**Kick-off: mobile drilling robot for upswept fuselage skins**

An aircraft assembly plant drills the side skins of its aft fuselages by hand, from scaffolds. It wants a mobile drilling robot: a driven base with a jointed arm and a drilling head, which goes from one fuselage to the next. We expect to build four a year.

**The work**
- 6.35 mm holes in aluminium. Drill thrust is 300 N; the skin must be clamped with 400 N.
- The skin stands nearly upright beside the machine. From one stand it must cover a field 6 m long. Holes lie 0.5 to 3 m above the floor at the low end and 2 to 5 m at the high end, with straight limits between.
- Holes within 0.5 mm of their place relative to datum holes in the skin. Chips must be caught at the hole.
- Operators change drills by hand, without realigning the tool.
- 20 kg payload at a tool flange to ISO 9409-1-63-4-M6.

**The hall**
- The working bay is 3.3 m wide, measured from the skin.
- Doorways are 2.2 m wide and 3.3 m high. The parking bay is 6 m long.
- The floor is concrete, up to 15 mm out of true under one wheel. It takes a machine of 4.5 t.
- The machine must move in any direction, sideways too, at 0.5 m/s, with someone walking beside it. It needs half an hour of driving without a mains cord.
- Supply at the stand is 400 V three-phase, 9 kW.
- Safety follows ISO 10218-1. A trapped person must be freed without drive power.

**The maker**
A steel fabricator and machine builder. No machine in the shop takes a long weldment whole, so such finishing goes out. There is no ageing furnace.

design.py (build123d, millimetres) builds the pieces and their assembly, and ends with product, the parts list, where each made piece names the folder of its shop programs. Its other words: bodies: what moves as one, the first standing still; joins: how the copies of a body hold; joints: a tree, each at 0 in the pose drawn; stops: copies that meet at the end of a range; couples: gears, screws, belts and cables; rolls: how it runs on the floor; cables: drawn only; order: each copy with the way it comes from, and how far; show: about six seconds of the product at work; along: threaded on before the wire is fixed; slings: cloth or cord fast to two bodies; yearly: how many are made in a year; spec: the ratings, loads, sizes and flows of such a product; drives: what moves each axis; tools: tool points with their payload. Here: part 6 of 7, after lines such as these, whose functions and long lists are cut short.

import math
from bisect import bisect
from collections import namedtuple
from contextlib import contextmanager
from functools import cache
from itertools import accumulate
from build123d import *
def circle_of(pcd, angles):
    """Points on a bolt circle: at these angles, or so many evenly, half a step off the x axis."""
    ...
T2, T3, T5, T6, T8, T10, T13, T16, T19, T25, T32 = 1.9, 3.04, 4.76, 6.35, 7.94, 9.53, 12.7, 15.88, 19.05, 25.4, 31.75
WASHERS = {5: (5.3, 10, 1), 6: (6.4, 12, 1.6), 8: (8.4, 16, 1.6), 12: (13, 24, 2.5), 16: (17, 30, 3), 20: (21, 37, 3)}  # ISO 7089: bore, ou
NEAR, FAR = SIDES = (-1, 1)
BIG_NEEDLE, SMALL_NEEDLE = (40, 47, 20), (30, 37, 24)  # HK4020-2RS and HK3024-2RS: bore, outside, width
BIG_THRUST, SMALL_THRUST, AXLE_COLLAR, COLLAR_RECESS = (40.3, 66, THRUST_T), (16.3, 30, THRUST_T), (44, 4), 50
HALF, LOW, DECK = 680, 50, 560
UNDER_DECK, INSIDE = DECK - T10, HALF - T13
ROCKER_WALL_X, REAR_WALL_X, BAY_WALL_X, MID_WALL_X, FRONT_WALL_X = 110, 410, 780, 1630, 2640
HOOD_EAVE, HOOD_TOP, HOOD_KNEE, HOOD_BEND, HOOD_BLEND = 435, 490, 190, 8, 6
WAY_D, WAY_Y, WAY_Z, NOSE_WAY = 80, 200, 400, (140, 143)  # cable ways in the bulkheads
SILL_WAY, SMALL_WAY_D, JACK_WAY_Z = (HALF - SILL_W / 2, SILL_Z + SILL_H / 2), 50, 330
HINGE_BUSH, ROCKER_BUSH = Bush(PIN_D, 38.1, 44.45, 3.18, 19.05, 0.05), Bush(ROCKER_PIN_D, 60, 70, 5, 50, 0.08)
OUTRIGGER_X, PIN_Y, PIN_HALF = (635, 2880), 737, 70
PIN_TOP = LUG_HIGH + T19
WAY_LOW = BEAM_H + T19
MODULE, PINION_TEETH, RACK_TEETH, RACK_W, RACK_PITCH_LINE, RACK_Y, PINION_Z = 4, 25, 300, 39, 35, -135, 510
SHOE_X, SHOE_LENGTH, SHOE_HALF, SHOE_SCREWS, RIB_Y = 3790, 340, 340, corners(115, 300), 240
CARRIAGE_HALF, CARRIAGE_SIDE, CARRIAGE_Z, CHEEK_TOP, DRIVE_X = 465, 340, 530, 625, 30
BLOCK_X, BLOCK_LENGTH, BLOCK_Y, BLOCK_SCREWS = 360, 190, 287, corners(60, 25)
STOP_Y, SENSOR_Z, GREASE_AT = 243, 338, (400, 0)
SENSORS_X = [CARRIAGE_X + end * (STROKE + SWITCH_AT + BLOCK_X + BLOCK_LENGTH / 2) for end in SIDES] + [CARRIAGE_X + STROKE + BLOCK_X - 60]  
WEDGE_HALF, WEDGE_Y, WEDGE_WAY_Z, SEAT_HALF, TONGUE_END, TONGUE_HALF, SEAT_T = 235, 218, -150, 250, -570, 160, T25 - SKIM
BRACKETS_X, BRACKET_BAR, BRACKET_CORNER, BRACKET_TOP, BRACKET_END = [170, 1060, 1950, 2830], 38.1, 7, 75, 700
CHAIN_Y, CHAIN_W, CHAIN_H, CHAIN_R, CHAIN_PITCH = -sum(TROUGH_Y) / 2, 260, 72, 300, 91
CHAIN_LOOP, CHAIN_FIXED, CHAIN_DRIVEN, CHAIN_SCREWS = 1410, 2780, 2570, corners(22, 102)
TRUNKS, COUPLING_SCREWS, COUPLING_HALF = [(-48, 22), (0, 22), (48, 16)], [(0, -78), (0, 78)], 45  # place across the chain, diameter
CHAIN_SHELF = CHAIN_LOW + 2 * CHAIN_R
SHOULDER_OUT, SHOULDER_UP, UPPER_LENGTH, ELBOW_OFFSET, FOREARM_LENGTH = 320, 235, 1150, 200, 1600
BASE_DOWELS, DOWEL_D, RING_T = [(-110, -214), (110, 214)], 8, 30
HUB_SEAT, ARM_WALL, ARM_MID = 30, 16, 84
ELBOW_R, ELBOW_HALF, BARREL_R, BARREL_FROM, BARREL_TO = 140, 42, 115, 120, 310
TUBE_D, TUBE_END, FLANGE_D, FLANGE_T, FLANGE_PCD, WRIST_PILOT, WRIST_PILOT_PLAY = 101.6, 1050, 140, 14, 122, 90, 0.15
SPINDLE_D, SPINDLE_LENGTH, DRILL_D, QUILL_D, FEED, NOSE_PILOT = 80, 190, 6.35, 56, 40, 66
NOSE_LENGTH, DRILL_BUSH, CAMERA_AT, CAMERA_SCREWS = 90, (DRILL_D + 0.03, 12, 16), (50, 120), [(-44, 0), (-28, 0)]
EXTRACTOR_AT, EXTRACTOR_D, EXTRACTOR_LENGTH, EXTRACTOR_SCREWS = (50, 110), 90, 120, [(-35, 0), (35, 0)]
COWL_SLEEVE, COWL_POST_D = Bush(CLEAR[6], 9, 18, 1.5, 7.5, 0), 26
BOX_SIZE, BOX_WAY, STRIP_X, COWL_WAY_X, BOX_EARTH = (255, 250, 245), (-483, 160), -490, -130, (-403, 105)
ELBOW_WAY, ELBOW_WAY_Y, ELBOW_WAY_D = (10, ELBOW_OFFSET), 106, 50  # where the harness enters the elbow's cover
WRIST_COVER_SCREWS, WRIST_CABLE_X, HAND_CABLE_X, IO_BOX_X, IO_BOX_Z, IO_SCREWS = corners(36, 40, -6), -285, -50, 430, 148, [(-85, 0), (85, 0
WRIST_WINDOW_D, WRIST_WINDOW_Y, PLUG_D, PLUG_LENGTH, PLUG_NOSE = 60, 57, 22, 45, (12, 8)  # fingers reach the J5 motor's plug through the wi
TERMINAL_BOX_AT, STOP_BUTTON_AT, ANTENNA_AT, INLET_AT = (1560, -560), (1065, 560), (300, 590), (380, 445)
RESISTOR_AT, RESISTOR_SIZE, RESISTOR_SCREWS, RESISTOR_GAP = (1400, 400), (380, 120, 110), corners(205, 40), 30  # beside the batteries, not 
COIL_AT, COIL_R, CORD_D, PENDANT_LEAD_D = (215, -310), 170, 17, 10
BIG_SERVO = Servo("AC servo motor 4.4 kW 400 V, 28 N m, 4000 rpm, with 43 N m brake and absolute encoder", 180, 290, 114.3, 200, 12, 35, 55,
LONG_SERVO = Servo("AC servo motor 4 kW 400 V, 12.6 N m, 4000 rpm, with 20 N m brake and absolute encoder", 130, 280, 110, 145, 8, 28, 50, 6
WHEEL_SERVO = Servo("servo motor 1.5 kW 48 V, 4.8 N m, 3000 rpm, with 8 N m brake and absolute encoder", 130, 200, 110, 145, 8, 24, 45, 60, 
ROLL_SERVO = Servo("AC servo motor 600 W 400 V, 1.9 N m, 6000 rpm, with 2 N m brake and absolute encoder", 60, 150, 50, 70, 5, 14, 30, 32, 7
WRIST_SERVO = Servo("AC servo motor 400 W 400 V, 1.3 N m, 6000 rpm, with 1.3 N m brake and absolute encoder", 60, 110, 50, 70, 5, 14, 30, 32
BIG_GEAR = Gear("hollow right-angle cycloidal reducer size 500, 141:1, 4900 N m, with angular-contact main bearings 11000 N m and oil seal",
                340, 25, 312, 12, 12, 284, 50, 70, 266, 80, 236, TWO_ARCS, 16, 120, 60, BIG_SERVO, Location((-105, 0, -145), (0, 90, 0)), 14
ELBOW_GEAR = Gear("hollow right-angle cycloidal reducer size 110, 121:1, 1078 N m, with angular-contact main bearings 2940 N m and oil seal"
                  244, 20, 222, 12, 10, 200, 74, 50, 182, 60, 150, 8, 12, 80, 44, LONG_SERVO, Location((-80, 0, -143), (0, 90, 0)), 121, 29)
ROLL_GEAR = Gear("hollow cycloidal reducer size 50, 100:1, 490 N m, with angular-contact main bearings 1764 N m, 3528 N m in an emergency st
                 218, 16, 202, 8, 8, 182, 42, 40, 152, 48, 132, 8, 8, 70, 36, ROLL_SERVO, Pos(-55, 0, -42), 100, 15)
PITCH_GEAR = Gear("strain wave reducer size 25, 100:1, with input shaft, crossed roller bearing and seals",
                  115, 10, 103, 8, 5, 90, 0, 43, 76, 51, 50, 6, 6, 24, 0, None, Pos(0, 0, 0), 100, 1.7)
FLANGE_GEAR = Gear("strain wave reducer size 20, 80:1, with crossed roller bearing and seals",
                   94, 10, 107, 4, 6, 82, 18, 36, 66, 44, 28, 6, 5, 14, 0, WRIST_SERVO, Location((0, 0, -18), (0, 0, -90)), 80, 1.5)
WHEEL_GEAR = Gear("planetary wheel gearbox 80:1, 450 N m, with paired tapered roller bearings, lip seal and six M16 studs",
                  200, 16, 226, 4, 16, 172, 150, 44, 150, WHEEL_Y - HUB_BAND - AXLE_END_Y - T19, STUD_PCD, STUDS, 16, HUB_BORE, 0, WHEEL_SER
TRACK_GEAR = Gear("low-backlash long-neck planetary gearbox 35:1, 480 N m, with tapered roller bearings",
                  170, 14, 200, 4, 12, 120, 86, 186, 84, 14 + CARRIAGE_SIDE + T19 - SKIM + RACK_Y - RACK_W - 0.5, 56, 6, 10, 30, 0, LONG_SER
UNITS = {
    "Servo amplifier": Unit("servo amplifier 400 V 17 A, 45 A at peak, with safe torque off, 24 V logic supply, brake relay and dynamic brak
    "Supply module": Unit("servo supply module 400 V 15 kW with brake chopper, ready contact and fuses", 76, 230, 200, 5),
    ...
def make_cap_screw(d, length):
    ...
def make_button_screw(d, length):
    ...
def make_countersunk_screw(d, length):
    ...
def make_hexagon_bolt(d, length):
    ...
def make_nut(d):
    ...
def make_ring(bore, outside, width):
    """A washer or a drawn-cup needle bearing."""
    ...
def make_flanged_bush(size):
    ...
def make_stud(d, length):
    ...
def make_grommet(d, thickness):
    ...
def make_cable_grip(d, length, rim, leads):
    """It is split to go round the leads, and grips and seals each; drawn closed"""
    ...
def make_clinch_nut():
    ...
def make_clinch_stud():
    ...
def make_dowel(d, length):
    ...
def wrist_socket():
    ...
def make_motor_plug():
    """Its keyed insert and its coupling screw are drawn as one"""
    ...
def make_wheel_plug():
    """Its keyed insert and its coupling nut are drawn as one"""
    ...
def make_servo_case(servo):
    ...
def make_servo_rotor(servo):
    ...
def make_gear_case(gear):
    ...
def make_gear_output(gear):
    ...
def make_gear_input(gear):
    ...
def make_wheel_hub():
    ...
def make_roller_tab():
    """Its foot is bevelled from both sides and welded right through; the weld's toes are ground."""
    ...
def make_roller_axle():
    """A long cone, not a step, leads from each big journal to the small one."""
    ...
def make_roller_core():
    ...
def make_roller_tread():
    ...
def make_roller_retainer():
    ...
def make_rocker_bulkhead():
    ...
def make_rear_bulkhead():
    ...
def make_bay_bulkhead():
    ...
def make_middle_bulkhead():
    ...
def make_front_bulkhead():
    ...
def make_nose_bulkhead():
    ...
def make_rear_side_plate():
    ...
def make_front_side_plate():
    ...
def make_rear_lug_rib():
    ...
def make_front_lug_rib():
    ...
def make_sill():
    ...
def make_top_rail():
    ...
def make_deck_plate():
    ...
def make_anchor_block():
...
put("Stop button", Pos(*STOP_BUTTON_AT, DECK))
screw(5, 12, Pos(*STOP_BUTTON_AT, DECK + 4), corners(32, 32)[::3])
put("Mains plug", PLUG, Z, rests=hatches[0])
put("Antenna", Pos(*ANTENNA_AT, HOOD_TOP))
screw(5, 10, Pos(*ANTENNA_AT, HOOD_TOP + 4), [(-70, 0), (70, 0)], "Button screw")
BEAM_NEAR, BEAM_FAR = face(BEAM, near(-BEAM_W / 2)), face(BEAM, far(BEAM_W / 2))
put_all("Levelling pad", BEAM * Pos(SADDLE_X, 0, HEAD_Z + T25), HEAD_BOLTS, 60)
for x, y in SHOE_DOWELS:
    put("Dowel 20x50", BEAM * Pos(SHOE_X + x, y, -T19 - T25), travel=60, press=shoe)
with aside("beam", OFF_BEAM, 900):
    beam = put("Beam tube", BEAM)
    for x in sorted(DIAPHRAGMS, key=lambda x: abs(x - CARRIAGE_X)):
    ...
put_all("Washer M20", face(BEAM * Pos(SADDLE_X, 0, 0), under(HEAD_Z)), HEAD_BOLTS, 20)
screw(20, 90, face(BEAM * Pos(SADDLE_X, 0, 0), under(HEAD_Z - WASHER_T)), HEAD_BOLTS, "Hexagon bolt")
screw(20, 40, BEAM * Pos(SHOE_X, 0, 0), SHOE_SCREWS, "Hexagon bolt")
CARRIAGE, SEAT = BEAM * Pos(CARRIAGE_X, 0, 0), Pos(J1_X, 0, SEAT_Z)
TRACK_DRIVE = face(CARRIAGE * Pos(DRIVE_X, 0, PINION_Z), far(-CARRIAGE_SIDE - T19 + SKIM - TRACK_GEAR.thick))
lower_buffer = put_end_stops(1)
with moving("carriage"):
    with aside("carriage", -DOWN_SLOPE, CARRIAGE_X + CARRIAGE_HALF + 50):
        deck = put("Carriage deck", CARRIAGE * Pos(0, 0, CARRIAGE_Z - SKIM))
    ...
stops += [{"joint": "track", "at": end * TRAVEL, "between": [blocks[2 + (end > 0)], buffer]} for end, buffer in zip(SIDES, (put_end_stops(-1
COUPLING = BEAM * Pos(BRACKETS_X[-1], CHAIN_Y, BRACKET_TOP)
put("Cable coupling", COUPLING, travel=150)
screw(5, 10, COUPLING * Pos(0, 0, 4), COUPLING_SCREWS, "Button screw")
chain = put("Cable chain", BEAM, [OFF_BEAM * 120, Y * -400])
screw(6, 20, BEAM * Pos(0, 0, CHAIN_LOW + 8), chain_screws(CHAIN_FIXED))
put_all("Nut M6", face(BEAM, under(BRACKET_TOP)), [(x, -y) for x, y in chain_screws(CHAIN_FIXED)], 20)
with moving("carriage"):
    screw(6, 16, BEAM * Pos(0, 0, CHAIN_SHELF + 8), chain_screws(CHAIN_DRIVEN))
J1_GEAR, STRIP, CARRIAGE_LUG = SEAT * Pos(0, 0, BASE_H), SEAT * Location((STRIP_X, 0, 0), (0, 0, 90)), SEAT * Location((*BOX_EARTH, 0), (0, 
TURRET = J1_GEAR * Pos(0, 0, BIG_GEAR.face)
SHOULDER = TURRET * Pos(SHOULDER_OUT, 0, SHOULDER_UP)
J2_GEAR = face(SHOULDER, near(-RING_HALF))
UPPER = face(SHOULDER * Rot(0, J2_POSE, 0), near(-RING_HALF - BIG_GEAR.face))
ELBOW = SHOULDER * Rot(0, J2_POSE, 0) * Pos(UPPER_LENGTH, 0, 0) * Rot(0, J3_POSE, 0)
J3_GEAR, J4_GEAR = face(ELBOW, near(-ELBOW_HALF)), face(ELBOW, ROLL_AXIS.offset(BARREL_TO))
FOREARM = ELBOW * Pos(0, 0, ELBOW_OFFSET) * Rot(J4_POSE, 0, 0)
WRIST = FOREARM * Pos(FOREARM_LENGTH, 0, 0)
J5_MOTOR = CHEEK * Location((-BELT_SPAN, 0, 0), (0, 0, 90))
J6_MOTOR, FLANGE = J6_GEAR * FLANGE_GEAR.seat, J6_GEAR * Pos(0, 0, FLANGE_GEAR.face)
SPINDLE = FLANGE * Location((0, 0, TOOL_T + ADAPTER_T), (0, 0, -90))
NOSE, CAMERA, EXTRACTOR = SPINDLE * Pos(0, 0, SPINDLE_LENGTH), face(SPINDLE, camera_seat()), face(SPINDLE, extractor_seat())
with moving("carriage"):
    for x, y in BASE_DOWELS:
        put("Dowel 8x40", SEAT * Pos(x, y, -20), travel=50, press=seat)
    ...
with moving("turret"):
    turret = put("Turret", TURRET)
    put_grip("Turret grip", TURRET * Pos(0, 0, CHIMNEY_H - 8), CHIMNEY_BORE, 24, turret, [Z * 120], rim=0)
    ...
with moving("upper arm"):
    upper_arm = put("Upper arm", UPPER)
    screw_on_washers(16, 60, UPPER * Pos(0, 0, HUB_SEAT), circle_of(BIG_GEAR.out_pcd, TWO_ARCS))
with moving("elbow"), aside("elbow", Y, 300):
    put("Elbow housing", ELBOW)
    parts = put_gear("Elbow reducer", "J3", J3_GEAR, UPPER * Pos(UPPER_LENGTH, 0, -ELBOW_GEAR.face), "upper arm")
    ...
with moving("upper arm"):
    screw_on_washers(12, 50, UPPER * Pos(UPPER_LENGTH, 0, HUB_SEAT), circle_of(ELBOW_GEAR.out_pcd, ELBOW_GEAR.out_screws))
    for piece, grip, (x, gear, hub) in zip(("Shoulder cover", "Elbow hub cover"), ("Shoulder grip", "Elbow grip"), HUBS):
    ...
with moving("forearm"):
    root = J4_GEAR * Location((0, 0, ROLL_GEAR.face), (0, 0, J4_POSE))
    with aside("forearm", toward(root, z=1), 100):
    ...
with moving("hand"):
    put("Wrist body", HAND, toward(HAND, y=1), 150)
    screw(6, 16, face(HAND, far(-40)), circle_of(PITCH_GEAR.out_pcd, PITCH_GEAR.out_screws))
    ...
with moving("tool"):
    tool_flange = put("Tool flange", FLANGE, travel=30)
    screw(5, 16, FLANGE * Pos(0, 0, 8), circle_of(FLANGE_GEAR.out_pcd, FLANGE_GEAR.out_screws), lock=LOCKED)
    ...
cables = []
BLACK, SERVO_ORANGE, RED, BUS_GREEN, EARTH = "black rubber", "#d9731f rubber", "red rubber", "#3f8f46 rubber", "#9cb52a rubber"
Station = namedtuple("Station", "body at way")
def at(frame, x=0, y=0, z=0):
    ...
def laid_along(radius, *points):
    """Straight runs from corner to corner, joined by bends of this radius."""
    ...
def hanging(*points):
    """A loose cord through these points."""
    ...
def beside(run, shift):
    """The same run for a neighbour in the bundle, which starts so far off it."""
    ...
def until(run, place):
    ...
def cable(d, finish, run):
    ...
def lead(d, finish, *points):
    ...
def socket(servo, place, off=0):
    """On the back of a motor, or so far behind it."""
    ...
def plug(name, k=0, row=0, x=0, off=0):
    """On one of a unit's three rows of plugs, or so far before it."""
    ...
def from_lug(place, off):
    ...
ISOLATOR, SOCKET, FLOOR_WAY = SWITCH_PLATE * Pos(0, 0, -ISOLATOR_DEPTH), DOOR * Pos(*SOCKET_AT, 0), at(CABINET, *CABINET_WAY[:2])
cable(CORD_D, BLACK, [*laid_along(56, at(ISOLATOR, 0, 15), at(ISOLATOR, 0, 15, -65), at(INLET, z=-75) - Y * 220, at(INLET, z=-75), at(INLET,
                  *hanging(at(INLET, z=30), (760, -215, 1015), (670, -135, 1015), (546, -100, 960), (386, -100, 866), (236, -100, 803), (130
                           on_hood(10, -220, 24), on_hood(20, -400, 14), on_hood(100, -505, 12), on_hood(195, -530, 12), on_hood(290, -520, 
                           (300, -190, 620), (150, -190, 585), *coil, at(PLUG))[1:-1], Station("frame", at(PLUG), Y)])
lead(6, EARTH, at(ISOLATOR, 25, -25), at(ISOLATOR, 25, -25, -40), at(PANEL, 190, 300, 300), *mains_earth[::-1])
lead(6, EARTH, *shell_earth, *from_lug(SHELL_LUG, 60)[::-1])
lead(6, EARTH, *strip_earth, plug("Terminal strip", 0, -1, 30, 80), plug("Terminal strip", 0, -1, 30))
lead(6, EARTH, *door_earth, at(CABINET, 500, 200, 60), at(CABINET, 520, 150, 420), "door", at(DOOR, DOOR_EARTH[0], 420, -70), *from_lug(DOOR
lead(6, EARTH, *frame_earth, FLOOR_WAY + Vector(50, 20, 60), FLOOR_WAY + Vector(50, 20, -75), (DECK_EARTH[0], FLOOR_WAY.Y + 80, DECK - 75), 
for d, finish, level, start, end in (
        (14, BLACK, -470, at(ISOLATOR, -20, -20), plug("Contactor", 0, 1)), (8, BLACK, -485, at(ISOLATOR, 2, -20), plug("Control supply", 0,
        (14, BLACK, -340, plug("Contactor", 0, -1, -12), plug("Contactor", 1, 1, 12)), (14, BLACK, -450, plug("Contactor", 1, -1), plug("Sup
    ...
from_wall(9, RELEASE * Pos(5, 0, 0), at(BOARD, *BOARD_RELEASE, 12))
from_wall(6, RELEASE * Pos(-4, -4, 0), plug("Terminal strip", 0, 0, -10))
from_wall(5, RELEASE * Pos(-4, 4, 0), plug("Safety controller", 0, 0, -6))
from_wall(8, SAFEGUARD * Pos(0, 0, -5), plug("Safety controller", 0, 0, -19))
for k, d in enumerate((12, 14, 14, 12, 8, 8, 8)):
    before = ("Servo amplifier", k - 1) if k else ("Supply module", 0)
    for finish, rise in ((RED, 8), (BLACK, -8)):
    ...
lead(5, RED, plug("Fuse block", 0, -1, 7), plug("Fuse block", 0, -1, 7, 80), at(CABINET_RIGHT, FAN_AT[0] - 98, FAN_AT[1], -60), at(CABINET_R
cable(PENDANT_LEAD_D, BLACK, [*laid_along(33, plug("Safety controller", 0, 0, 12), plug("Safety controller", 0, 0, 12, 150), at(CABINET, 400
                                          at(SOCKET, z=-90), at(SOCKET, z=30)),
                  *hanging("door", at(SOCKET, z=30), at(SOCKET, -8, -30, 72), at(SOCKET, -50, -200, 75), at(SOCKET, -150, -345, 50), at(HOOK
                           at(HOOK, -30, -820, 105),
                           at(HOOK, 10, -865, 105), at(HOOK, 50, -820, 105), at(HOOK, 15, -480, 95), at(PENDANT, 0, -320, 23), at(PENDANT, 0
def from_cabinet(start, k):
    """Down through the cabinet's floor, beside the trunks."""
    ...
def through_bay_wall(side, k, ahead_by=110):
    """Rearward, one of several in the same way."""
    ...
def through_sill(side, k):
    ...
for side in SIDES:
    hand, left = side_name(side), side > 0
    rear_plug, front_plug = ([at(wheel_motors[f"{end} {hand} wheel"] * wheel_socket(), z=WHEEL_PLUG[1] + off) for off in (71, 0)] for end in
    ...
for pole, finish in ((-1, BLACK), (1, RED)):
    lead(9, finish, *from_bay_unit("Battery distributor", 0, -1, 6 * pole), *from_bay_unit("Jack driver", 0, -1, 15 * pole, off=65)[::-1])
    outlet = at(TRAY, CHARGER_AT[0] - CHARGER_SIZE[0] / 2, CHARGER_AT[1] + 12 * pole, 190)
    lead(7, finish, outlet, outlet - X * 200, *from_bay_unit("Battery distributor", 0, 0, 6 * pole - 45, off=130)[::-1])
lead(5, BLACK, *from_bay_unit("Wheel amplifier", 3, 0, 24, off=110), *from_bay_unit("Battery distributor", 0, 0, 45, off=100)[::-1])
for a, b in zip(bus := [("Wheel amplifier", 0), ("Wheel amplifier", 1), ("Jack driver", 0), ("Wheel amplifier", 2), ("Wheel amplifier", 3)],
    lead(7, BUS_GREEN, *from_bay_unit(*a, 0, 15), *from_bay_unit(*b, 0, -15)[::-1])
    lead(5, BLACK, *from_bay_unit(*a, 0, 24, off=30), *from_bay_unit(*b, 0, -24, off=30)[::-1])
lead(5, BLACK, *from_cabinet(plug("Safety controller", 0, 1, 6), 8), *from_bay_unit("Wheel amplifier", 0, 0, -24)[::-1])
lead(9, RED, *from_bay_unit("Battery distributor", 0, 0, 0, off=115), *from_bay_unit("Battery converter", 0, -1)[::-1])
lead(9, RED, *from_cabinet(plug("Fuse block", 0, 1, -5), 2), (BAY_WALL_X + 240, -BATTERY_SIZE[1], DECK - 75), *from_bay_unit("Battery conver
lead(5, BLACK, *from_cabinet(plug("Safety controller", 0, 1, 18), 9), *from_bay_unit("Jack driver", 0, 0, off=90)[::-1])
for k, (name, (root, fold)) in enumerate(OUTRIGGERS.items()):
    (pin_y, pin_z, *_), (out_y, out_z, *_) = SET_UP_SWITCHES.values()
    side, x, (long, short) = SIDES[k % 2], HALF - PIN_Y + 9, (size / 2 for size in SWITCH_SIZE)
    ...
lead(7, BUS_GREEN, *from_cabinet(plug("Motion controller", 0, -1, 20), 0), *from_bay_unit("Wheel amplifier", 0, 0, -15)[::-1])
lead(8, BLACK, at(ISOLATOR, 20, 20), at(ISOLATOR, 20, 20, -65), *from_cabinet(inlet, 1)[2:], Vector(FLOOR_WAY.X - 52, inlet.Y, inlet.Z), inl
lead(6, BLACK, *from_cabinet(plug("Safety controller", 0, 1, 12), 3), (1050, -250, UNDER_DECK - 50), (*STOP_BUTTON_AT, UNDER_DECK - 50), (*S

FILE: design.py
for d, shift, unit in ((8, -3, ("Supply module", 0, -1, -12)), (5, 4.5, ("Safety controller", 0, 1, -20))):  # the brake resistor, and its thermal switch
    down, (x, y), under_deck = FLOOR_WAY + Vector(shift, 52, 0), RESISTOR_AT, UNDER_DECK - 26
    lead(d, BLACK, plug(*unit), Vector(plug(*unit).X, -430, plug(*unit).Z), down + Vector(-60, -80, 130), down + Z * 70, Vector(down.X, down.Y, under_deck), (x + shift, y, under_deck), (x + shift, y, DECK + 1))
way = through_bay_wall(FAR, 1)
lead(5, BLACK, *from_cabinet(plug("Motion controller", 0, 0, 20), 4), *way, (REAR_WALL_X - 60, way[0].Y, way[0].Z), (*ANTENNA_AT, HOOD_TOP - 40), (*ANTENNA_AT, HOOD_TOP))
for k, x in enumerate(SENSORS_X):
    run, turn = -SENSOR_Z + 60 + 8 * k, SHOE_X + 230
    sill = through_sill(FAR, (1, 3, 4)[k])
    lead(5, BLACK, *from_cabinet(plug("Safety controller", 0, 1, -15 + 5 * k), 5 + k), *through_bay_wall(FAR, (3, 5, 7)[k]), *sill, (sill[1].X + 40, 520, 200), at(BEAM_FAR, turn, 60, 110),
         at(BEAM_FAR, turn, -60, 4 + 6 * k),
         at(BEAM_FAR, turn, run, 4 + 6 * k), at(BEAM_FAR, x, run, 4 + 6 * k), at(BEAM_FAR, x, 15 - SENSOR_Z, 10))
for name, (root, fold) in OUTRIGGERS.items():  # lanyards of the lock pins
    sag = [at(root, x, fold * y, z) for x, y, z in ((HALF - PIN_Y, 150, 480), (-30, 175, 495), (-25, 270, 500), (-25, 340, 420), (-25, 290, 305), (-25, 170, 320), (-20, 135, PIN_TOP))]
    tail = [at(root, x, fold * y, PIN_TOP + z) for x, y, z in ((10, 40, 45), (28, -0.8 * PIN_HALF, 35), (28, -PIN_HALF, T6))]
    cable(4, BLACK, hanging(*sag, name + " lock", *tail))

# ---- trunks

TERMINAL_BOX, MIDDLE = Pos(*TERMINAL_BOX_AT, DECK), CHAIN_H / 2
start = plug("Terminal strip", 0, -1)
riser = laid_along(85, start, Vector(start.X, FLOOR_WAY.Y, start.Z), Vector(start.X + 25, FLOOR_WAY.Y, 460), (start.X + 25, TERMINAL_BOX_AT[1], 460), at(TERMINAL_BOX, z=-100), at(TERMINAL_BOX))
home = laid_along(85, "carriage", at(BEAM, CHAIN_DRIVEN + 20, CHAIN_Y, CHAIN_SHELF + MIDDLE), at(BEAM, CHAIN_DRIVEN + 130, CHAIN_Y, CHAIN_SHELF + MIDDLE), at(SEAT, 130, -340, -40),
                  at(SEAT, -150, -340, 130),
                  at(SEAT, BOX_WAY[0], -340, BOX_WAY[1]), at(SEAT, BOX_WAY[0], -25, BOX_WAY[1]), at(SEAT, BOX_WAY[0], -25, UNITS["Terminal strip"].depth))
for (y, d), (u, v) in zip(TRUNKS, circle_of(26, (90, 210, 330))):
    cable(d, BLACK, beside(riser, (u, 0, v)))
    cable(d, BLACK, hanging(at(TERMINAL_BOX, 101, y, 50), at(TERMINAL_BOX, 170, y, 50), (1940, CHAIN_Y + y, 655), (2130, CHAIN_Y + y, 745), (2222, CHAIN_Y + y, 905), (2200, CHAIN_Y + y, 1060),
                            at(COUPLING, COUPLING_HALF + 50, y, T5 + MIDDLE), at(COUPLING, COUPLING_HALF, y, T5 + MIDDLE)))
    runs = [CHAIN_FIXED - BRACKETS_X[-1] + COUPLING_HALF] + [CHAIN_FIXED - CHAIN_LOOP + math.radians(turn) * CHAIN_R for turn in range(0, 181, 30)] + [CHAIN_LENGTH - 150]
    links = [BEAM * Location((x - min(run, 0), CHAIN_Y + y, z), (0, -turn, 0)) for run in runs for x, z, turn in [chain_place(max(run, 0))]]
    cable(d, SERVO_ORANGE, [Station("frame" if k < 4 else "carriage", link.position, toward(link, x=-1)) for k, link in enumerate(links) if k != 4] + beside(home, Y * u + OFF_BEAM * v)[1:])

# ---- carriage and arm


def strip(x, y):
    return [at(SEAT, STRIP_X + x, y, UNITS["Terminal strip"].depth), at(SEAT, STRIP_X + x, y, BOX_WAY[1] + 60)]


motor = J1_GEAR * BIG_GEAR.seat
lead(14, SERVO_ORANGE, "carriage", strip(-18, 30)[0], Vector(strip(-18, 30)[0].X, 30, socket(BIG_SERVO, motor).Z + 35), socket(BIG_SERVO, motor, 50), socket(BIG_SERVO, motor))
motor = TRACK_DRIVE * TRACK_GEAR.seat
lead(12, BLACK, "carriage", strip(18, -30)[0], at(SEAT, STRIP_X + 18, -30, BOX_WAY[1] - 28), at(SEAT, STRIP_X + 10, -290, BOX_WAY[1] - 28), at(SEAT, 60, -290, -130),
     at(CARRIAGE, DRIVE_X + 130, -400, CHEEK_TOP + 30), at(CARRIAGE, DRIVE_X + 100, -800, PINION_Z - 50), socket(LONG_SERVO, motor, 60), socket(LONG_SERVO, motor))
clamp = at(CARRIAGE, 80, BLOCK_Y + 20, CARRIAGE_Z - 30)
lead(6, BLACK, "carriage", strip(18, 30)[0], at(SEAT, STRIP_X + 18, 30, BOX_WAY[1] - 30), at(SEAT, STRIP_X + 10, 400, BOX_WAY[1] - 30), at(CARRIAGE, 215, 400, CARRIAGE_Z + 40),
     at(CARRIAGE, 215, 400, WAY_LOW), at(CARRIAGE, 215, BLOCK_Y + 20, WAY_LOW), clamp + DOWN_SLOPE * 60, clamp)
lead(6, EARTH, "carriage", strip(0, 35)[0], at(SEAT, STRIP_X, 35, 100), *from_lug(CARRIAGE_LUG, 100)[::-1])
for side in SIDES:
    for end, y in ((1, side * 28), (-1, side * 14)):
        nose, high, low, inlet = CARRIAGE_HALF + 30, CARRIAGE_TOP + 70, CARRIAGE_Z - 22, end * BLOCK_X + BLOCK_LENGTH / 2
        corners_passed = [(GREASE_AT[0], y, CARRIAGE_TOP + 42), (GREASE_AT[0], y, high), (nose, y, high), (nose, y, low), *([(inlet + 40, y, low)] if end < 0 else []),
                          (inlet + 40, side * BLOCK_Y, low), (inlet, side * BLOCK_Y, low)]
        lead(6, BLACK, "carriage", *(at(CARRIAGE, *p) for p in corners_passed))
low, (x, y) = CARRIAGE_Z - 32, GREASER_AT
lead(6, BLACK, "carriage", *(at(CARRIAGE, *p) for p in ((*GREASE_AT, CARRIAGE_TOP + 42), (*GREASE_AT, high), (nose, 0, high), (nose, 0, low), (x + 170, 0, low), (x + 170, y, low), (x + 130, y, low))))

COWL_RUN, ELBOW_LOOP = 252, 235
harness = laid_along(56, "carriage", at(SEAT, BOX_WAY[0], 10, UNITS["Terminal strip"].depth), at(SEAT, BOX_WAY[0], 10, BOX_WAY[1]), at(SEAT, BOX_WAY[0], 305, BOX_WAY[1]),
                     at(SEAT, 0, 305, WEDGE_WAY_Z), at(SEAT, 0, 0, WEDGE_WAY_Z),
                     "turret", at(TURRET, z=SHOULDER_UP), at(TURRET, COWL_WAY_X, -45, SHOULDER_UP), at(TURRET, COWL_WAY_X, COWL_RUN, SHOULDER_UP), at(SHOULDER, y=COWL_RUN),
                     "upper arm", at(UPPER, z=ARM_MID + 10), at(UPPER, IO_BOX_X - 70, 0, ARM_MID), at(UPPER, IO_BOX_X + 70, 0, ARM_MID), at(UPPER, UPPER_LENGTH, 0, ARM_MID + 10),
                     "elbow", at(ELBOW, y=ELBOW_LOOP), at(ELBOW, ELBOW_WAY[0], ELBOW_LOOP, ELBOW_OFFSET), at(ELBOW, ELBOW_WAY[0], 0, ELBOW_OFFSET), at(ELBOW, 70, 0, ELBOW_OFFSET))
slots = [Vector(u, v, 0) for u, v in circle_of(22, 6)]
motor = J2_GEAR * BIG_GEAR.seat

cable(14, SERVO_ORANGE, until(beside(harness, slots[0] * 1.25), at(TURRET, COWL_WAY_X, 30, SHOULDER_UP)) + [Station("turret", socket(BIG_SERVO, motor), X)])
fieldbus = beside(harness, slots[1])
to_box = until(fieldbus, at(UPPER, IO_BOX_X - 70, 0, ARM_MID))
into_box, out_of_box = (laid_along(22, "upper arm", at(UPPER, IO_BOX_X + 36 * end, 0, ARM_MID), at(UPPER, IO_BOX_X + 4 * end, 0, ARM_MID), at(UPPER, IO_BOX_X + 4 * end, 0, IO_BOX_Z))[1:] for end in SIDES)
cable(7, BUS_GREEN, to_box + into_box)
motor = J3_GEAR * ELBOW_GEAR.seat
tail = socket(LONG_SERVO, motor, 55)
cable(12, BLACK, until(harness, at(ELBOW, y=ELBOW_LOOP - 56))
      + laid_along(40, "elbow", at(ELBOW, y=ELBOW_LOOP - 56), at(ELBOW, y=ELBOW_LOOP), tail + toward(ELBOW, y=1) * 100, tail, socket(LONG_SERVO, motor))[2:])
motor = J4_GEAR * ROLL_GEAR.seat
cable(8, BLACK, until(beside(harness, slots[2]), at(ELBOW, ELBOW_WAY[0], 56, ELBOW_OFFSET)) + [Station("elbow", socket(ROLL_SERVO, motor), toward(ELBOW, x=1))])
roll = laid_along(0, "elbow", at(ELBOW, 140, 0, ELBOW_OFFSET), at(ELBOW, BARREL_TO - 50, 0, ELBOW_OFFSET), "forearm", at(FOREARM, TUBE_END - 40), at(WRIST, WRIST_CABLE_X - 130))


def to_tool(rise, y, coil_d, socket_z):
    """Out of the wrist's window, and round J6 in four sprung turns, which hold their shape as they wind and unwind."""
    turns = [at(SPINDLE, u, v, -62 + 1.3 * k) for k in range(33) for u, v in circle_of(coil_d, [90 + 45 * k])]
    run = laid_along(33, "forearm", roll[-1].at, at(WRIST, WRIST_CABLE_X - 14, 0, rise), at(WRIST, WRIST_CABLE_X - 14, y, rise), at(WRIST, -170, y, 60), at(WRIST, -40, y))[1:]
    return run + hanging("forearm", at(WRIST, -40, y), "tool", at(SPINDLE, 60, coil_d / 2 + 22, -75), *turns, at(SPINDLE, -45, coil_d / 2 + 8, -14), at(SPINDLE, -60, 112, socket_z - 18),
                         at(SPINDLE, -30, 134, socket_z - 4), at(SPINDLE, -3, 110, socket_z), at(SPINDLE, 0, 75, socket_z), at(SPINDLE, 0, SPINDLE_D / 2 + 12, socket_z))[1:]


J5_PLUG, J6_PLUG = (motor * wrist_socket() * Pos(0, 0, PLUG_LENGTH) for motor in (J5_MOTOR, J6_MOTOR))
ends = [[Station("forearm", at(J5_PLUG), toward(J5_PLUG, z=-1))],
        laid_along(27, "forearm", roll[-1].at, at(WRIST, WRIST_CABLE_X - 14, -6), at(WRIST, WRIST_CABLE_X - 14, 110), at(WRIST, -170, 110, 60), "hand", at(J6_PLUG, z=35), at(J6_PLUG))[1:],
        to_tool(12, 126, 124, 28), to_tool(-12, 138, 142, 56)]
from_box = [s._replace(way=-s.way) for s in out_of_box[::-1]] + fieldbus[len(until(fieldbus, at(UPPER, IO_BOX_X + 70, 0, ARM_MID))) - 1:]
runs = [beside(harness, slot) for slot in slots[3:]] + [from_box]
for (d, finish), run, (u, v), end in zip([(8, BLACK), (8, BLACK), (10, BLACK), (7, BUS_GREEN)], runs, circle_of(13, 4), ends):
    cable(d, finish, run + beside(roll, toward(ELBOW, y=1) * u + toward(ELBOW, z=1) * v) + end)
lead(5, BUS_GREEN, "tool", at(SPINDLE, 0, -SPINDLE_D / 2, 50), at(SPINDLE, 0, -CAMERA_AT[0] - 28, 50), at(CAMERA, -20, 0, 28))
lead(6, BLACK, "tool", at(SPINDLE, -SPINDLE_D / 2, 0, 25), at(SPINDLE, -EXTRACTOR_AT[0] - 20, 0, 25), at(EXTRACTOR, -EXTRACTOR_LENGTH / 2, 0, 20))


def leads_through(piece):
    """Where the cables cross a grip, and their diameters."""
    back, found = places[piece][0].inverse(), []
    for c in cables:
        run = [(back * Pos(*p)).position for _, p, _ in c["through"]]
        for a, b in zip(run, run[1:]):
            if a.Z * b.Z < 0 and (p := a + (b - a) * (a.Z / (a.Z - b.Z))).length < GRIPS[piece][0] / 2:
                found.append((round(p.X, 1), round(p.Y, 1), c["d"]))
    return tuple(found)


if __name__ == "__main__":
    assembly = Compound(children=[
        places["Rear bulkhead"][0] * make_rear_bulkhead(),  # Rear bulkhead-1
        *[place * make_rear_side_plate() for place in places["Rear side plate"]],  # Rear side plate
        places["Bay bulkhead"][0] * make_bay_bulkhead(),  # Bay bulkhead-1
        *[place * make_sill() for place in places["Sill"]],  # Sill
        places["Middle bulkhead"][0] * make_middle_bulkhead(),  # Middle bulkhead-1
        places["Front bulkhead"][0] * make_front_bulkhead(),  # Front bulkhead-1
        *[place * make_front_side_plate() for place in places["Front side plate"]],  # Front side plate
        places["Nose bulkhead"][0] * make_nose_bulkhead(),  # Nose bulkhead-1
        places["Battery tray"][0] * make_battery_tray(),  # Battery tray-1
        *[place * make_battery_guide() for place in places["Battery guide"]],  # Battery guide
        *[place * make_shoe_rib() for place in places["Shoe rib"]],  # Shoe rib
        places["Shoe plate"][0] * make_shoe_plate(),  # Shoe plate-1
        *[place * make_top_rail() for place in places["Top rail"]],  # Top rail
        *[place * make_axle_stub() for place in places["Axle stub"]],  # Axle stub
        *[place * make_drive_plate() for place in places["Drive plate"]],  # Drive plate
        *[place * make_stub_gusset() for place in places["Stub gusset"]],  # Stub gusset
        *[place * make_front_cap() for place in places["Front cap"]],  # Front cap
        *[place * make_hinge_lug() for place in places["Hinge lug"]],  # Hinge lug
        *[place * make_rear_lug_rib() for place in places["Rear lug rib"]],  # Rear lug rib
        *[place * make_front_lug_rib() for place in places["Front lug rib"]],  # Front lug rib
        places["Deck plate"][0] * make_deck_plate(),  # Deck plate-1
        *[place * make_anchor_block() for place in places["Anchor block"]],  # Anchor block
        places["Right hood cheek"][0] * make_right_hood_cheek(),  # Right hood cheek-1
        places["Left hood cheek"][0] * make_left_hood_cheek(),  # Left hood cheek-1
        places["Rocker bulkhead"][0] * make_rocker_bulkhead(),  # Rocker bulkhead-1
        *[place * make_rocker_stop() for place in places["Rocker stop"]],  # Rocker stop
        places["Rear hood"][0] * make_rear_hood(),  # Rear hood-1
        *[place * make_grommet(WAY_D, T10) for place in places["Grommet"]],  # Grommet
        *[place * make_grommet(SMALL_WAY_D, T8) for place in places["Small grommet"]],  # Small grommet
        places["Rocker tube"][0] * make_rocker_tube(),  # Rocker tube-1
        places["Rocker sleeve"][0] * make_rocker_sleeve(),  # Rocker sleeve-1
        *[place * make_flanged_bush(ROCKER_BUSH) for place in places["Rocker bush"]],  # Rocker bush
        places["Rocker pin"][0] * make_rocker_pin(),  # Rocker pin-1
        places["Rocker flag"][0] * make_rocker_flag(),  # Rocker flag-1
        *[place * make_cap_screw(8, 16) for place in places["Cap screw M8x16, thread lock"]],  # Cap screw M8x16, thread lock
        *[place * make_gear_case(WHEEL_GEAR) for place in places["Wheel gearbox"]],  # Wheel gearbox
        *[place * make_gear_output(WHEEL_GEAR) for place in places["Wheel gearbox output"]],  # Wheel gearbox output
        *[place * make_gear_input(WHEEL_GEAR) for place in places["Wheel gearbox input"]],  # Wheel gearbox input
        *[place * make_servo_case(WHEEL_SERVO) for place in places["Wheel motor"]],  # Wheel motor
        *[place * make_servo_rotor(WHEEL_SERVO) for place in places["Wheel motor rotor"]],  # Wheel motor rotor
        *[place * make_cap_screw(8, 25) for place in places["Cap screw M8x25"]],  # Cap screw M8x25
        *[place * make_cap_screw(16, 35) for place in places["Cap screw M16x35"]],  # Cap screw M16x35
        *[place * make_wheel_plug() for place in places["Wheel plug"]],  # Wheel plug
        *[place * make_wheel_hub() for place in places["Wheel hub"]],  # Wheel hub
        *[place * make_roller_tab() for place in places["Roller tab"]],  # Roller tab
        *[place * make_roller_axle() for place in places["Roller axle"]],  # Roller axle
        *[place * make_ring(*BIG_THRUST) for place in places["Thrust washer"]],  # Thrust washer
        *[place * make_roller_core() for place in places["Roller core"]],  # Roller core
        *[place * make_roller_tread() for place in places["Roller tread"]],  # Roller tread
        *[place * make_ring(*SMALL_NEEDLE) for place in places["Needle bearing 30"]],  # Needle bearing 30
        *[place * make_ring(*BIG_NEEDLE) for place in places["Needle bearing 40"]],  # Needle bearing 40
        *[place * make_ring(*SMALL_THRUST) for place in places["Outer thrust washer"]],  # Outer thrust washer
        *[place * make_roller_retainer() for place in places["Roller retainer"]],  # Roller retainer
        *[place * make_button_screw(8, 16) for place in places["Button screw M8x16, thread lock"]],  # Button screw M8x16, thread lock
        *[place * make_nut(16) for place in places["Nut M16, thread lock"]],  # Nut M16, thread lock
        *[place * make_hood_hatch() for place in places["Hood hatch"]],  # Hood hatch
        *[place * make_button_screw(5, 8) for place in places["Button screw M5x8"]],  # Button screw M5x8
        *[place * make_set_up_switch("Pin switch") for place in places["Pin switch"]],  # Pin switch
        *[place * make_cap_screw(5, 20) for place in places["Cap screw M5x20, thread lock"]],  # Cap screw M5x20, thread lock
        *[place * make_set_up_switch("Outrigger switch") for place in places["Outrigger switch"]],  # Outrigger switch
        *[place * make_outrigger_floor() for place in places["Outrigger floor"]],  # Outrigger floor
        *[place * make_outrigger_cheek() for place in places["Outrigger cheek"]],  # Outrigger cheek
        *[place * make_hinge_plate() for place in places["Hinge plate"]],  # Hinge plate
        *[place * make_outrigger_tip() for place in places["Outrigger tip"]],  # Outrigger tip
        *[place * make_outrigger_lid() for place in places["Outrigger lid"]],  # Outrigger lid
        *[place * make_flanged_bush(HINGE_BUSH) for place in places["Flanged bush"]],  # Flanged bush
        *[place * make_jack_case() for place in places["Screw jack"]],  # Screw jack
        *[place * make_jack_motor() for place in places["Jack motor"]],  # Jack motor
        *[place * make_jack_ram() for place in places["Jack ram"]],  # Jack ram
        *[place * make_cap_screw(12, 30) for place in places["Cap screw M12x30"]],  # Cap screw M12x30
        *[place * make_jack_foot() for place in places["Jack foot"]],  # Jack foot
        *[place * make_cap_screw(12, 35) for place in places["Cap screw M12x35, thread lock"]],  # Cap screw M12x35, thread lock
        *[place * make_outrigger_pin() for place in places["Outrigger pin"]],  # Outrigger pin
        *[place * make_pin_flag() for place in places["Pin flag"]],  # Pin flag
        *[place * make_unit("Wheel amplifier") for place in places["Wheel amplifier"]],  # Wheel amplifier
        places["Jack driver"][0] * make_unit("Jack driver"),  # Jack driver-1
        places["Battery distributor"][0] * make_unit("Battery distributor"),  # Battery distributor-1
        places["Battery converter"][0] * make_unit("Battery converter"),  # Battery converter-1
        *[place * make_earth_lug(6) for place in places["Earth lug M6"]],  # Earth lug M6
        *[place * make_ring(*WASHERS[6]) for place in places["Washer M6"]],  # Washer M6
        *[place * make_cap_screw(6, 12) for place in places["Cap screw M6x12"]],  # Cap screw M6x12
        *[place * make_battery() for place in places["Battery"]],  # Battery
        *[place * make_battery_bar() for place in places["Battery bar"]],  # Battery bar
        *[place * make_battery_pad() for place in places["Battery pad"]],  # Battery pad
        places["Charger"][0] * make_charger(),  # Charger-1
        *[place * make_cap_screw(6, 10) for place in places["Cap screw M6x10"]],  # Cap screw M6x10
        *[place * make_stud(20, 150) for place in places["Stud M20x150, thread lock"]],  # Stud M20x150, thread lock
        *[place * make_levelling_pad() for place in places["Levelling pad"]],  # Levelling pad
        *[place * make_column_foot() for place in places["Column foot"]],  # Column foot
        *[place * make_column_pipe() for place in places["Column pipe"]],  # Column pipe
        *[place * make_foot_gusset() for place in places["Foot gusset"]],  # Foot gusset
        *[place * make_column_head() for place in places["Column head"]],  # Column head
        *[place * make_rear_head_gusset() for place in places["Rear head gusset"]],  # Rear head gusset
        *[place * make_front_head_gusset() for place in places["Front head gusset"]],  # Front head gusset
        *[place * make_ring(*WASHERS[20]) for place in places["Washer M20"]],  # Washer M20
        *[place * make_nut(20) for place in places["Nut M20"]],  # Nut M20
        places["Terminal box"][0] * make_terminal_box(),  # Terminal box-1
        places["Cabinet shell"][0] * make_cabinet_shell(),  # Cabinet shell-1
        *[place * make_clinch_nut() for place in places["Clinch nut M4"]],  # Clinch nut M4
        *[place * make_clinch_stud() for place in places["Earth stud"]],  # Earth stud
        *[place * make_earth_lug(5) for place in places["Earth lug M5"]],  # Earth lug M5
        *[place * make_ring(*WASHERS[5]) for place in places["Washer M5"]],  # Washer M5

        *[place * make_nut(5) for place in places["Nut M5"]],  # Nut M5
        places["Cabinet floor"][0] * make_cabinet_floor(),  # Cabinet floor-1
        places["Cabinet front"][0] * make_cabinet_front(),  # Cabinet front-1
        *[place * make_panel_rail() for place in places["Panel rail"]],  # Panel rail
        places["Cabinet roof"][0] * make_cabinet_roof(),  # Cabinet roof-1
        places["Cabinet plinth"][0] * make_cabinet_plinth(),  # Cabinet plinth-1
        places["Cabinet grip"][0] * make_cable_grip(*GRIPS["Cabinet grip"], leads_through("Cabinet grip")),  # Cabinet grip-1
        places["Cord gland"][0] * make_gland(CORD_D),  # Cord gland-1
        *[place * make_button_screw(4, 10) for place in places["Button screw M4x10"]],  # Button screw M4x10
        places["Fan"][0] * make_fan(),  # Fan-1
        places["Outlet filter"][0] * make_outlet_filter(),  # Outlet filter-1
        places["Brake release station"][0] * make_release_station(),  # Brake release station-1
        places["Safeguard socket"][0] * make_safeguard_socket(),  # Safeguard socket-1
        *[place * make_stud(8, 30) for place in places["Stud M8x30, thread lock"]],  # Stud M8x30, thread lock
        *[place * make_cap_screw(8, 12) for place in places["Cap screw M8x12"]],  # Cap screw M8x12
        places["Mounting panel"][0] * make_mounting_panel(),  # Mounting panel-1
        *[place * make_cap_screw(5, 8) for place in places["Cap screw M5x8"]],  # Cap screw M5x8
        places["Supply module"][0] * make_unit("Supply module"),  # Supply module-1
        *[place * make_unit("Servo amplifier") for place in places["Servo amplifier"]],  # Servo amplifier
        places["Motion controller"][0] * make_unit("Motion controller"),  # Motion controller-1
        places["Safety controller"][0] * make_unit("Safety controller"),  # Safety controller-1
        places["Fuse block"][0] * make_unit("Fuse block"),  # Fuse block-1
        places["Control supply"][0] * make_unit("Control supply"),  # Control supply-1
        places["Tool supply"][0] * make_unit("Tool supply"),  # Tool supply-1
        places["Spindle inverter"][0] * make_unit("Spindle inverter"),  # Spindle inverter-1
        *[place * make_unit("Contactor") for place in places["Contactor"]],  # Contactor
        *[place * make_unit("Terminal strip") for place in places["Terminal strip"]],  # Terminal strip
        *[place * make_board_spacer() for place in places["Board spacer"]],  # Board spacer
        places["Brake board"][0] * make_brake_board(),  # Brake board-1
        *[place * make_cap_screw(3, 6) for place in places["Cap screw M3x6"]],  # Cap screw M3x6
        *[place * make_ring(*WASHERS[8]) for place in places["Washer M8"]],  # Washer M8
        *[place * make_nut(8) for place in places["Nut M8"]],  # Nut M8
        places["Isolator"][0] * make_isolator(),  # Isolator-1
        places["Isolator bracket"][0] * make_isolator_bracket(),  # Isolator bracket-1
        *[place * make_button_screw(4, 12) for place in places["Button screw M4x12"]],  # Button screw M4x12
        *[place * make_button_screw(4, 8) for place in places["Button screw M4x8"]],  # Button screw M4x8
        places["Cabinet door"][0] * make_cabinet_door(),  # Cabinet door-1
        *[place * make_door_spacer() for place in places["Door spacer"]],  # Door spacer
        places["Door seal"][0] * make_door_seal(),  # Door seal-1
        places["Isolator handle"][0] * make_isolator_handle(),  # Isolator handle-1
        places["Pendant gland"][0] * make_gland(PENDANT_LEAD_D),  # Pendant gland-1
        places["Pendant hook"][0] * make_pendant_hook(),  # Pendant hook-1
        *[place * make_door_hinge() for place in places["Door hinge"]],  # Door hinge
        *[place * make_door_hinge_leaf() for place in places["Door hinge leaf"]],  # Door hinge leaf
        *[place * make_cap_screw(4, 30) for place in places["Cap screw M4x30"]],  # Cap screw M4x30
        places["Pendant"][0] * make_pendant(),  # Pendant-1
        places["Pendant screen"][0] * make_pendant_screen(),  # Pendant screen-1
        places["Brake resistor"][0] * make_brake_resistor(),  # Brake resistor-1
        places["Stop button"][0] * make_stop_button(),  # Stop button-1
        *[place * make_cap_screw(5, 12) for place in places["Cap screw M5x12"]],  # Cap screw M5x12
        places["Mains plug"][0] * make_mains_plug(),  # Mains plug-1
        places["Antenna"][0] * make_antenna(),  # Antenna-1
        *[place * make_button_screw(5, 10) for place in places["Button screw M5x10"]],  # Button screw M5x10
        *[place * make_dowel(20, 50) for place in places["Dowel 20x50"]],  # Dowel 20x50
        places["Beam tube"][0] * make_beam_tube(),  # Beam tube-1
        *[place * make_beam_diaphragm() for place in places["Beam diaphragm"]],  # Beam diaphragm
        places["Beam cap"][0] * make_beam_cap(),  # Beam cap-1
        places["Beam sole"][0] * make_beam_sole(),  # Beam sole-1
        places["Upper saddle"][0] * make_upper_saddle(),  # Upper saddle-1
        places["Lower saddle"][0] * make_lower_saddle(),  # Lower saddle-1
        *[place * make_lifting_lug() for place in places["Lifting lug"]],  # Lifting lug
        places["Haul lug"][0] * make_haul_lug(),  # Haul lug-1
        *[place * make_guideway_seat() for place in places["Guideway seat"]],  # Guideway seat
        *[place * make_rack_seat() for place in places["Rack seat"]],  # Rack seat
        *[place * make_hand_hole_cap() for place in places["Hand hole cap"]],  # Hand hole cap
        places["Rack"][0] * make_rack(),  # Rack-1
        *[place * make_cap_screw(10, 45) for place in places["Cap screw M10x45, thread lock"]],  # Cap screw M10x45, thread lock
        *[place * make_dowel(8, 50) for place in places["Dowel 8x50"]],  # Dowel 8x50
        places["Right guideway"][0] * make_guideway(NEAR),  # Right guideway-1
        places["Left guideway"][0] * make_guideway(FAR),  # Left guideway-1
        places["Port cap"][0] * make_port_cap(),  # Port cap-1
        *[place * make_track_sensor() for place in places["Track sensor"]],  # Track sensor
        *[place * make_cap_screw(5, 35) for place in places["Cap screw M5x35"]],  # Cap screw M5x35
        *[place * make_bracket_foot() for place in places["Bracket foot"]],  # Bracket foot
        *[place * make_trough_bracket() for place in places["Trough bracket"]],  # Trough bracket
        *[place * make_cap_screw(8, 20) for place in places["Cap screw M8x20"]],  # Cap screw M8x20
        places["Inner trough wall"][0] * make_trough_wall(-1),  # Inner trough wall-1
        *[place * make_countersunk_screw(5, 10) for place in places["Countersunk screw M5x10"]],  # Countersunk screw M5x10
        places["Outer trough wall"][0] * make_trough_wall(1),  # Outer trough wall-1
        *[place * make_hexagon_bolt(20, 90) for place in places["Hexagon bolt M20x90"]],  # Hexagon bolt M20x90
        *[place * make_hexagon_bolt(20, 40) for place in places["Hexagon bolt M20x40"]],  # Hexagon bolt M20x40
        *[place * make_stop_block() for place in places["Stop block"]],  # Stop block
        *[place * make_cap_screw(10, 55) for place in places["Cap screw M10x55"]],  # Cap screw M10x55
        *[place * make_buffer() for place in places["Buffer"]],  # Buffer
        places["Carriage deck"][0] * make_carriage_deck(),  # Carriage deck-1
        places["Carriage cheek"][0] * make_carriage_cheek(),  # Carriage cheek-1
        places["Plain cheek"][0] * make_plain_cheek(),  # Plain cheek-1
        *[place * make_wedge_side() for place in places["Wedge side"]],  # Wedge side
        places["Wedge front"][0] * make_wedge_front(),  # Wedge front-1
        places["Arm seat"][0] * make_arm_seat(),  # Arm seat-1
        *[place * make_roller_block() for place in places["Roller block"]],  # Roller block
        places["Rail clamp"][0] * make_rail_clamp(),  # Rail clamp-1
        *[place * make_cap_screw(12, 35) for place in places["Cap screw M12x35"]],  # Cap screw M12x35
        places["Grease block"][0] * make_grease_block(),  # Grease block-1
        *[place * make_cap_screw(6, 45) for place in places["Cap screw M6x45"]],  # Cap screw M6x45
        places["Pinion greaser"][0] * make_pinion_greaser(),  # Pinion greaser-1
        *[place * make_cap_screw(6, 16) for place in places["Cap screw M6x16"]],  # Cap screw M6x16
        places["Track gearbox"][0] * make_gear_case(TRACK_GEAR),  # Track gearbox-1
        places["Track gearbox output"][0] * make_gear_output(TRACK_GEAR),  # Track gearbox output-1
        places["Track gearbox input"][0] * make_gear_input(TRACK_GEAR),  # Track gearbox input-1
        *[place * make_servo_case(LONG_SERVO) for place in places["Long motor"]],  # Long motor
        *[place * make_servo_rotor(LONG_SERVO) for place in places["Long motor rotor"]],  # Long motor rotor
        places["Pinion"][0] * make_pinion(),  # Pinion-1
        *[place * make_cap_screw(10, 40) for place in places["Cap screw M10x40, thread lock"]],  # Cap screw M10x40, thread lock
        *[place * make_cap_screw(12, 30) for place in places["Cap screw M12x30, thread lock"]],  # Cap screw M12x30, thread lock
        places["Chain shelf"][0] * make_chain_shelf(),  # Chain shelf-1
        places["Cable coupling"][0] * make_cable_coupling(),  # Cable coupling-1
        places["Cable chain"][0] * make_cable_chain(),  # Cable chain-1
        *[place * make_cap_screw(6, 20) for place in places["Cap screw M6x20"]],  # Cap screw M6x20
        *[place * make_nut(6) for place in places["Nut M6"]],  # Nut M6
        *[place * make_dowel(DOWEL_D, 40) for place in places["Dowel 8x40"]],  # Dowel 8x40
        places["Arm base"][0] * make_arm_base(),  # Arm base-1
        *[place * make_cap_screw(20, 50) for place in places["Cap screw M20x50"]],  # Cap screw M20x50
        *[place * make_gear_case(BIG_GEAR) for place in places["Main reducer"]],  # Main reducer
        *[place * make_gear_output(BIG_GEAR) for place in places["Main reducer output"]],  # Main reducer output
        *[place * make_gear_input(BIG_GEAR) for place in places["Main reducer input"]],  # Main reducer input
        *[place * make_dowel(12, 30) for place in places["Dowel 12x30"]],  # Dowel 12x30
        *[place * make_cap_screw(12, 45) for place in places["Cap screw M12x45"]],  # Cap screw M12x45
        *[place * make_servo_case(BIG_SERVO) for place in places["Main motor"]],  # Main motor
        *[place * make_servo_rotor(BIG_SERVO) for place in places["Main motor rotor"]],  # Main motor rotor
        places["Junction box"][0] * make_junction_box(),  # Junction box-1
        places["Junction box side"][0] * make_junction_box_side(),  # Junction box side-1
        places["Junction box front"][0] * make_junction_box_front(),  # Junction box front-1
        places["Tunnel seal"][0] * make_tunnel_seal(),  # Tunnel seal-1
        places["Trunk grip"][0] * make_cable_grip(*GRIPS["Trunk grip"], leads_through("Trunk grip")),  # Trunk grip-1
        places["Harness grip"][0] * make_cable_grip(*GRIPS["Harness grip"], leads_through("Harness grip")),  # Harness grip-1
        places["Wedge grip"][0] * make_cable_grip(*GRIPS["Wedge grip"], leads_through("Wedge grip")),  # Wedge grip-1
        places["Junction box lid"][0] * make_junction_box_lid(),  # Junction box lid-1
        places["Lid seal"][0] * make_lid_seal(),  # Lid seal-1
        places["Turret"][0] * make_turret(),  # Turret-1
        places["Turret grip"][0] * make_cable_grip(*GRIPS["Turret grip"], leads_through("Turret grip")),  # Turret grip-1
        *[place * make_cap_screw(16, 55) for place in places["Cap screw M16x55"]],  # Cap screw M16x55
        places["Cowl"][0] * make_cowl(),  # Cowl-1
        places["Cowl nose"][0] * make_cowl_nose(),  # Cowl nose-1
        *[place * make_flanged_bush(COWL_SLEEVE) for place in places["Cowl sleeve"]],  # Cowl sleeve
        places["Upper arm"][0] * make_upper_arm(),  # Upper arm-1
        *[place * make_ring(*WASHERS[16]) for place in places["Washer M16"]],  # Washer M16
        *[place * make_cap_screw(16, 60) for place in places["Cap screw M16x60"]],  # Cap screw M16x60
        places["Elbow housing"][0] * make_elbow_housing(),  # Elbow housing-1
        places["Elbow reducer"][0] * make_gear_case(ELBOW_GEAR),  # Elbow reducer-1
        places["Elbow reducer output"][0] * make_gear_output(ELBOW_GEAR),  # Elbow reducer output-1
        places["Elbow reducer input"][0] * make_gear_input(ELBOW_GEAR),  # Elbow reducer input-1
        *[place * make_dowel(10, 30) for place in places["Dowel 10x30"]],  # Dowel 10x30
        *[place * make_cap_screw(10, 40) for place in places["Cap screw M10x40"]],  # Cap screw M10x40
        places["Roll reducer"][0] * make_gear_case(ROLL_GEAR),  # Roll reducer-1
        places["Roll reducer output"][0] * make_gear_output(ROLL_GEAR),  # Roll reducer output-1
        places["Roll reducer input"][0] * make_gear_input(ROLL_GEAR),  # Roll reducer input-1
        *[place * make_dowel(8, 24) for place in places["Dowel 8x24"]],  # Dowel 8x24
        places["Roll motor"][0] * make_servo_case(ROLL_SERVO),  # Roll motor-1
        places["Roll motor rotor"][0] * make_servo_rotor(ROLL_SERVO),  # Roll motor rotor-1
        *[place * make_cap_screw(8, 30) for place in places["Cap screw M8x30"]],  # Cap screw M8x30
        places["Elbow cover"][0] * make_elbow_cover(),  # Elbow cover-1
        places["Elbow cover grip"][0] * make_cable_grip(*GRIPS["Elbow cover grip"], leads_through("Elbow cover grip")),  # Elbow cover grip-1
        *[place * make_cap_screw(5, 16) for place in places["Cap screw M5x16"]],  # Cap screw M5x16
        *[place * make_ring(*WASHERS[12]) for place in places["Washer M12"]],  # Washer M12
        *[place * make_cap_screw(12, 50) for place in places["Cap screw M12x50"]],  # Cap screw M12x50
        places["Shoulder grip"][0] * make_cable_grip(*GRIPS["Shoulder grip"], leads_through("Shoulder grip")),  # Shoulder grip-1
        places["Shoulder cover"][0] * make_shoulder_cover(),  # Shoulder cover-1
        places["Elbow grip"][0] * make_cable_grip(*GRIPS["Elbow grip"], leads_through("Elbow grip")),  # Elbow grip-1
        places["Elbow hub cover"][0] * make_elbow_hub_cover(),  # Elbow hub cover-1
        places["Tool signal box"][0] * make_tool_io_box(),  # Tool signal box-1
        places["Forearm root"][0] * make_forearm_root(),  # Forearm root-1
        places["Forearm tube"][0] * make_forearm_tube(),  # Forearm tube-1
        places["Forearm flange"][0] * make_forearm_flange(),  # Forearm flange-1
        places["Forearm grip"][0] * make_cable_grip(*GRIPS["Forearm grip"], leads_through("Forearm grip")),  # Forearm grip-1
        places["Wrist housing"][0] * make_wrist_housing(),  # Wrist housing-1
        places["Dowel 6x16"][0] * make_dowel(6, 16),  # Dowel 6x16-1
        *[place * make_cap_screw(6, 25) for place in places["Cap screw M6x25"]],  # Cap screw M6x25
        places["Pitch reducer"][0] * make_gear_case(PITCH_GEAR),  # Pitch reducer-1
        places["Pitch reducer output"][0] * make_gear_output(PITCH_GEAR),  # Pitch reducer output-1
        places["Pitch reducer input"][0] * make_gear_input(PITCH_GEAR),  # Pitch reducer input-1
        *[place * make_dowel(5, 12) for place in places["Dowel 5x12"]],  # Dowel 5x12
        *[place * make_cap_screw(5, 20) for place in places["Cap screw M5x20"]],  # Cap screw M5x20
        places["Wrist motor plate"][0] * make_wrist_motor_plate(),  # Wrist motor plate-1
        *[place * make_servo_case(WRIST_SERVO) for place in places["Wrist motor"]],  # Wrist motor
        *[place * make_servo_rotor(WRIST_SERVO) for place in places["Wrist motor rotor"]],  # Wrist motor rotor
        *[place * make_cap_screw(4, 12) for place in places["Cap screw M4x12"]],  # Cap screw M4x12
        *[place * make_motor_plug() for place in places["Motor plug"]],  # Motor plug
        places["Wrist grip"][0] * make_cable_grip(*GRIPS["Wrist grip"], leads_through("Wrist grip")),  # Wrist grip-1
        *[place * make_pulley() for place in places["Pulley"]],  # Pulley
        places["Toothed belt"][0] * make_belt(),  # Toothed belt-1
        places["Belt cover"][0] * make_belt_cover(),  # Belt cover-1
        places["Wrist body"][0] * make_wrist_body(),  # Wrist body-1
        places["Flange reducer"][0] * make_gear_case(FLANGE_GEAR),  # Flange reducer-1
        places["Flange reducer output"][0] * make_gear_output(FLANGE_GEAR),  # Flange reducer output-1
        places["Flange reducer input"][0] * make_gear_input(FLANGE_GEAR),  # Flange reducer input-1
        *[place * make_dowel(4, 12) for place in places["Dowel 4x12"]],  # Dowel 4x12
        places["Wrist cover"][0] * make_wrist_cover(),  # Wrist cover-1
        places["Tool flange"][0] * make_tool_flange(),  # Tool flange-1
        *[place * make_cap_screw(5, 16) for place in places["Cap screw M5x16, thread lock"]],  # Cap screw M5x16, thread lock
        places["Dowel 6x20"][0] * make_dowel(6, 20),  # Dowel 6x20-1
        places["Tool adapter"][0] * make_tool_adapter(),  # Tool adapter-1
        *[place * make_cap_screw(6, 20) for place in places["Cap screw M6x20, thread lock"]],  # Cap screw M6x20, thread lock
        places["Drilling spindle"][0] * make_spindle_case(),  # Drilling spindle-1
        places["Quill"][0] * make_quill(),  # Quill-1
        places["Spindle shaft"][0] * make_spindle_shaft(),  # Spindle shaft-1
        places["Camera"][0] * make_camera(),  # Camera-1
        *[place * make_button_screw(5, 12) for place in places["Button screw M5x12"]],  # Button screw M5x12
        places["Chip extractor"][0] * make_chip_extractor(),  # Chip extractor-1
        places["Drill"][0] * make_drill(),  # Drill-1
        places["Pressure foot"][0] * make_pressure_foot(),  # Pressure foot-1
        places["Drill bush"][0] * make_ring(*DRILL_BUSH),  # Drill bush-1
        places["Foot ring"][0] * make_foot_ring(),  # Foot ring-1
        places["Chip bend"][0] * make_chip_bend(),  # Chip bend-1
    ])
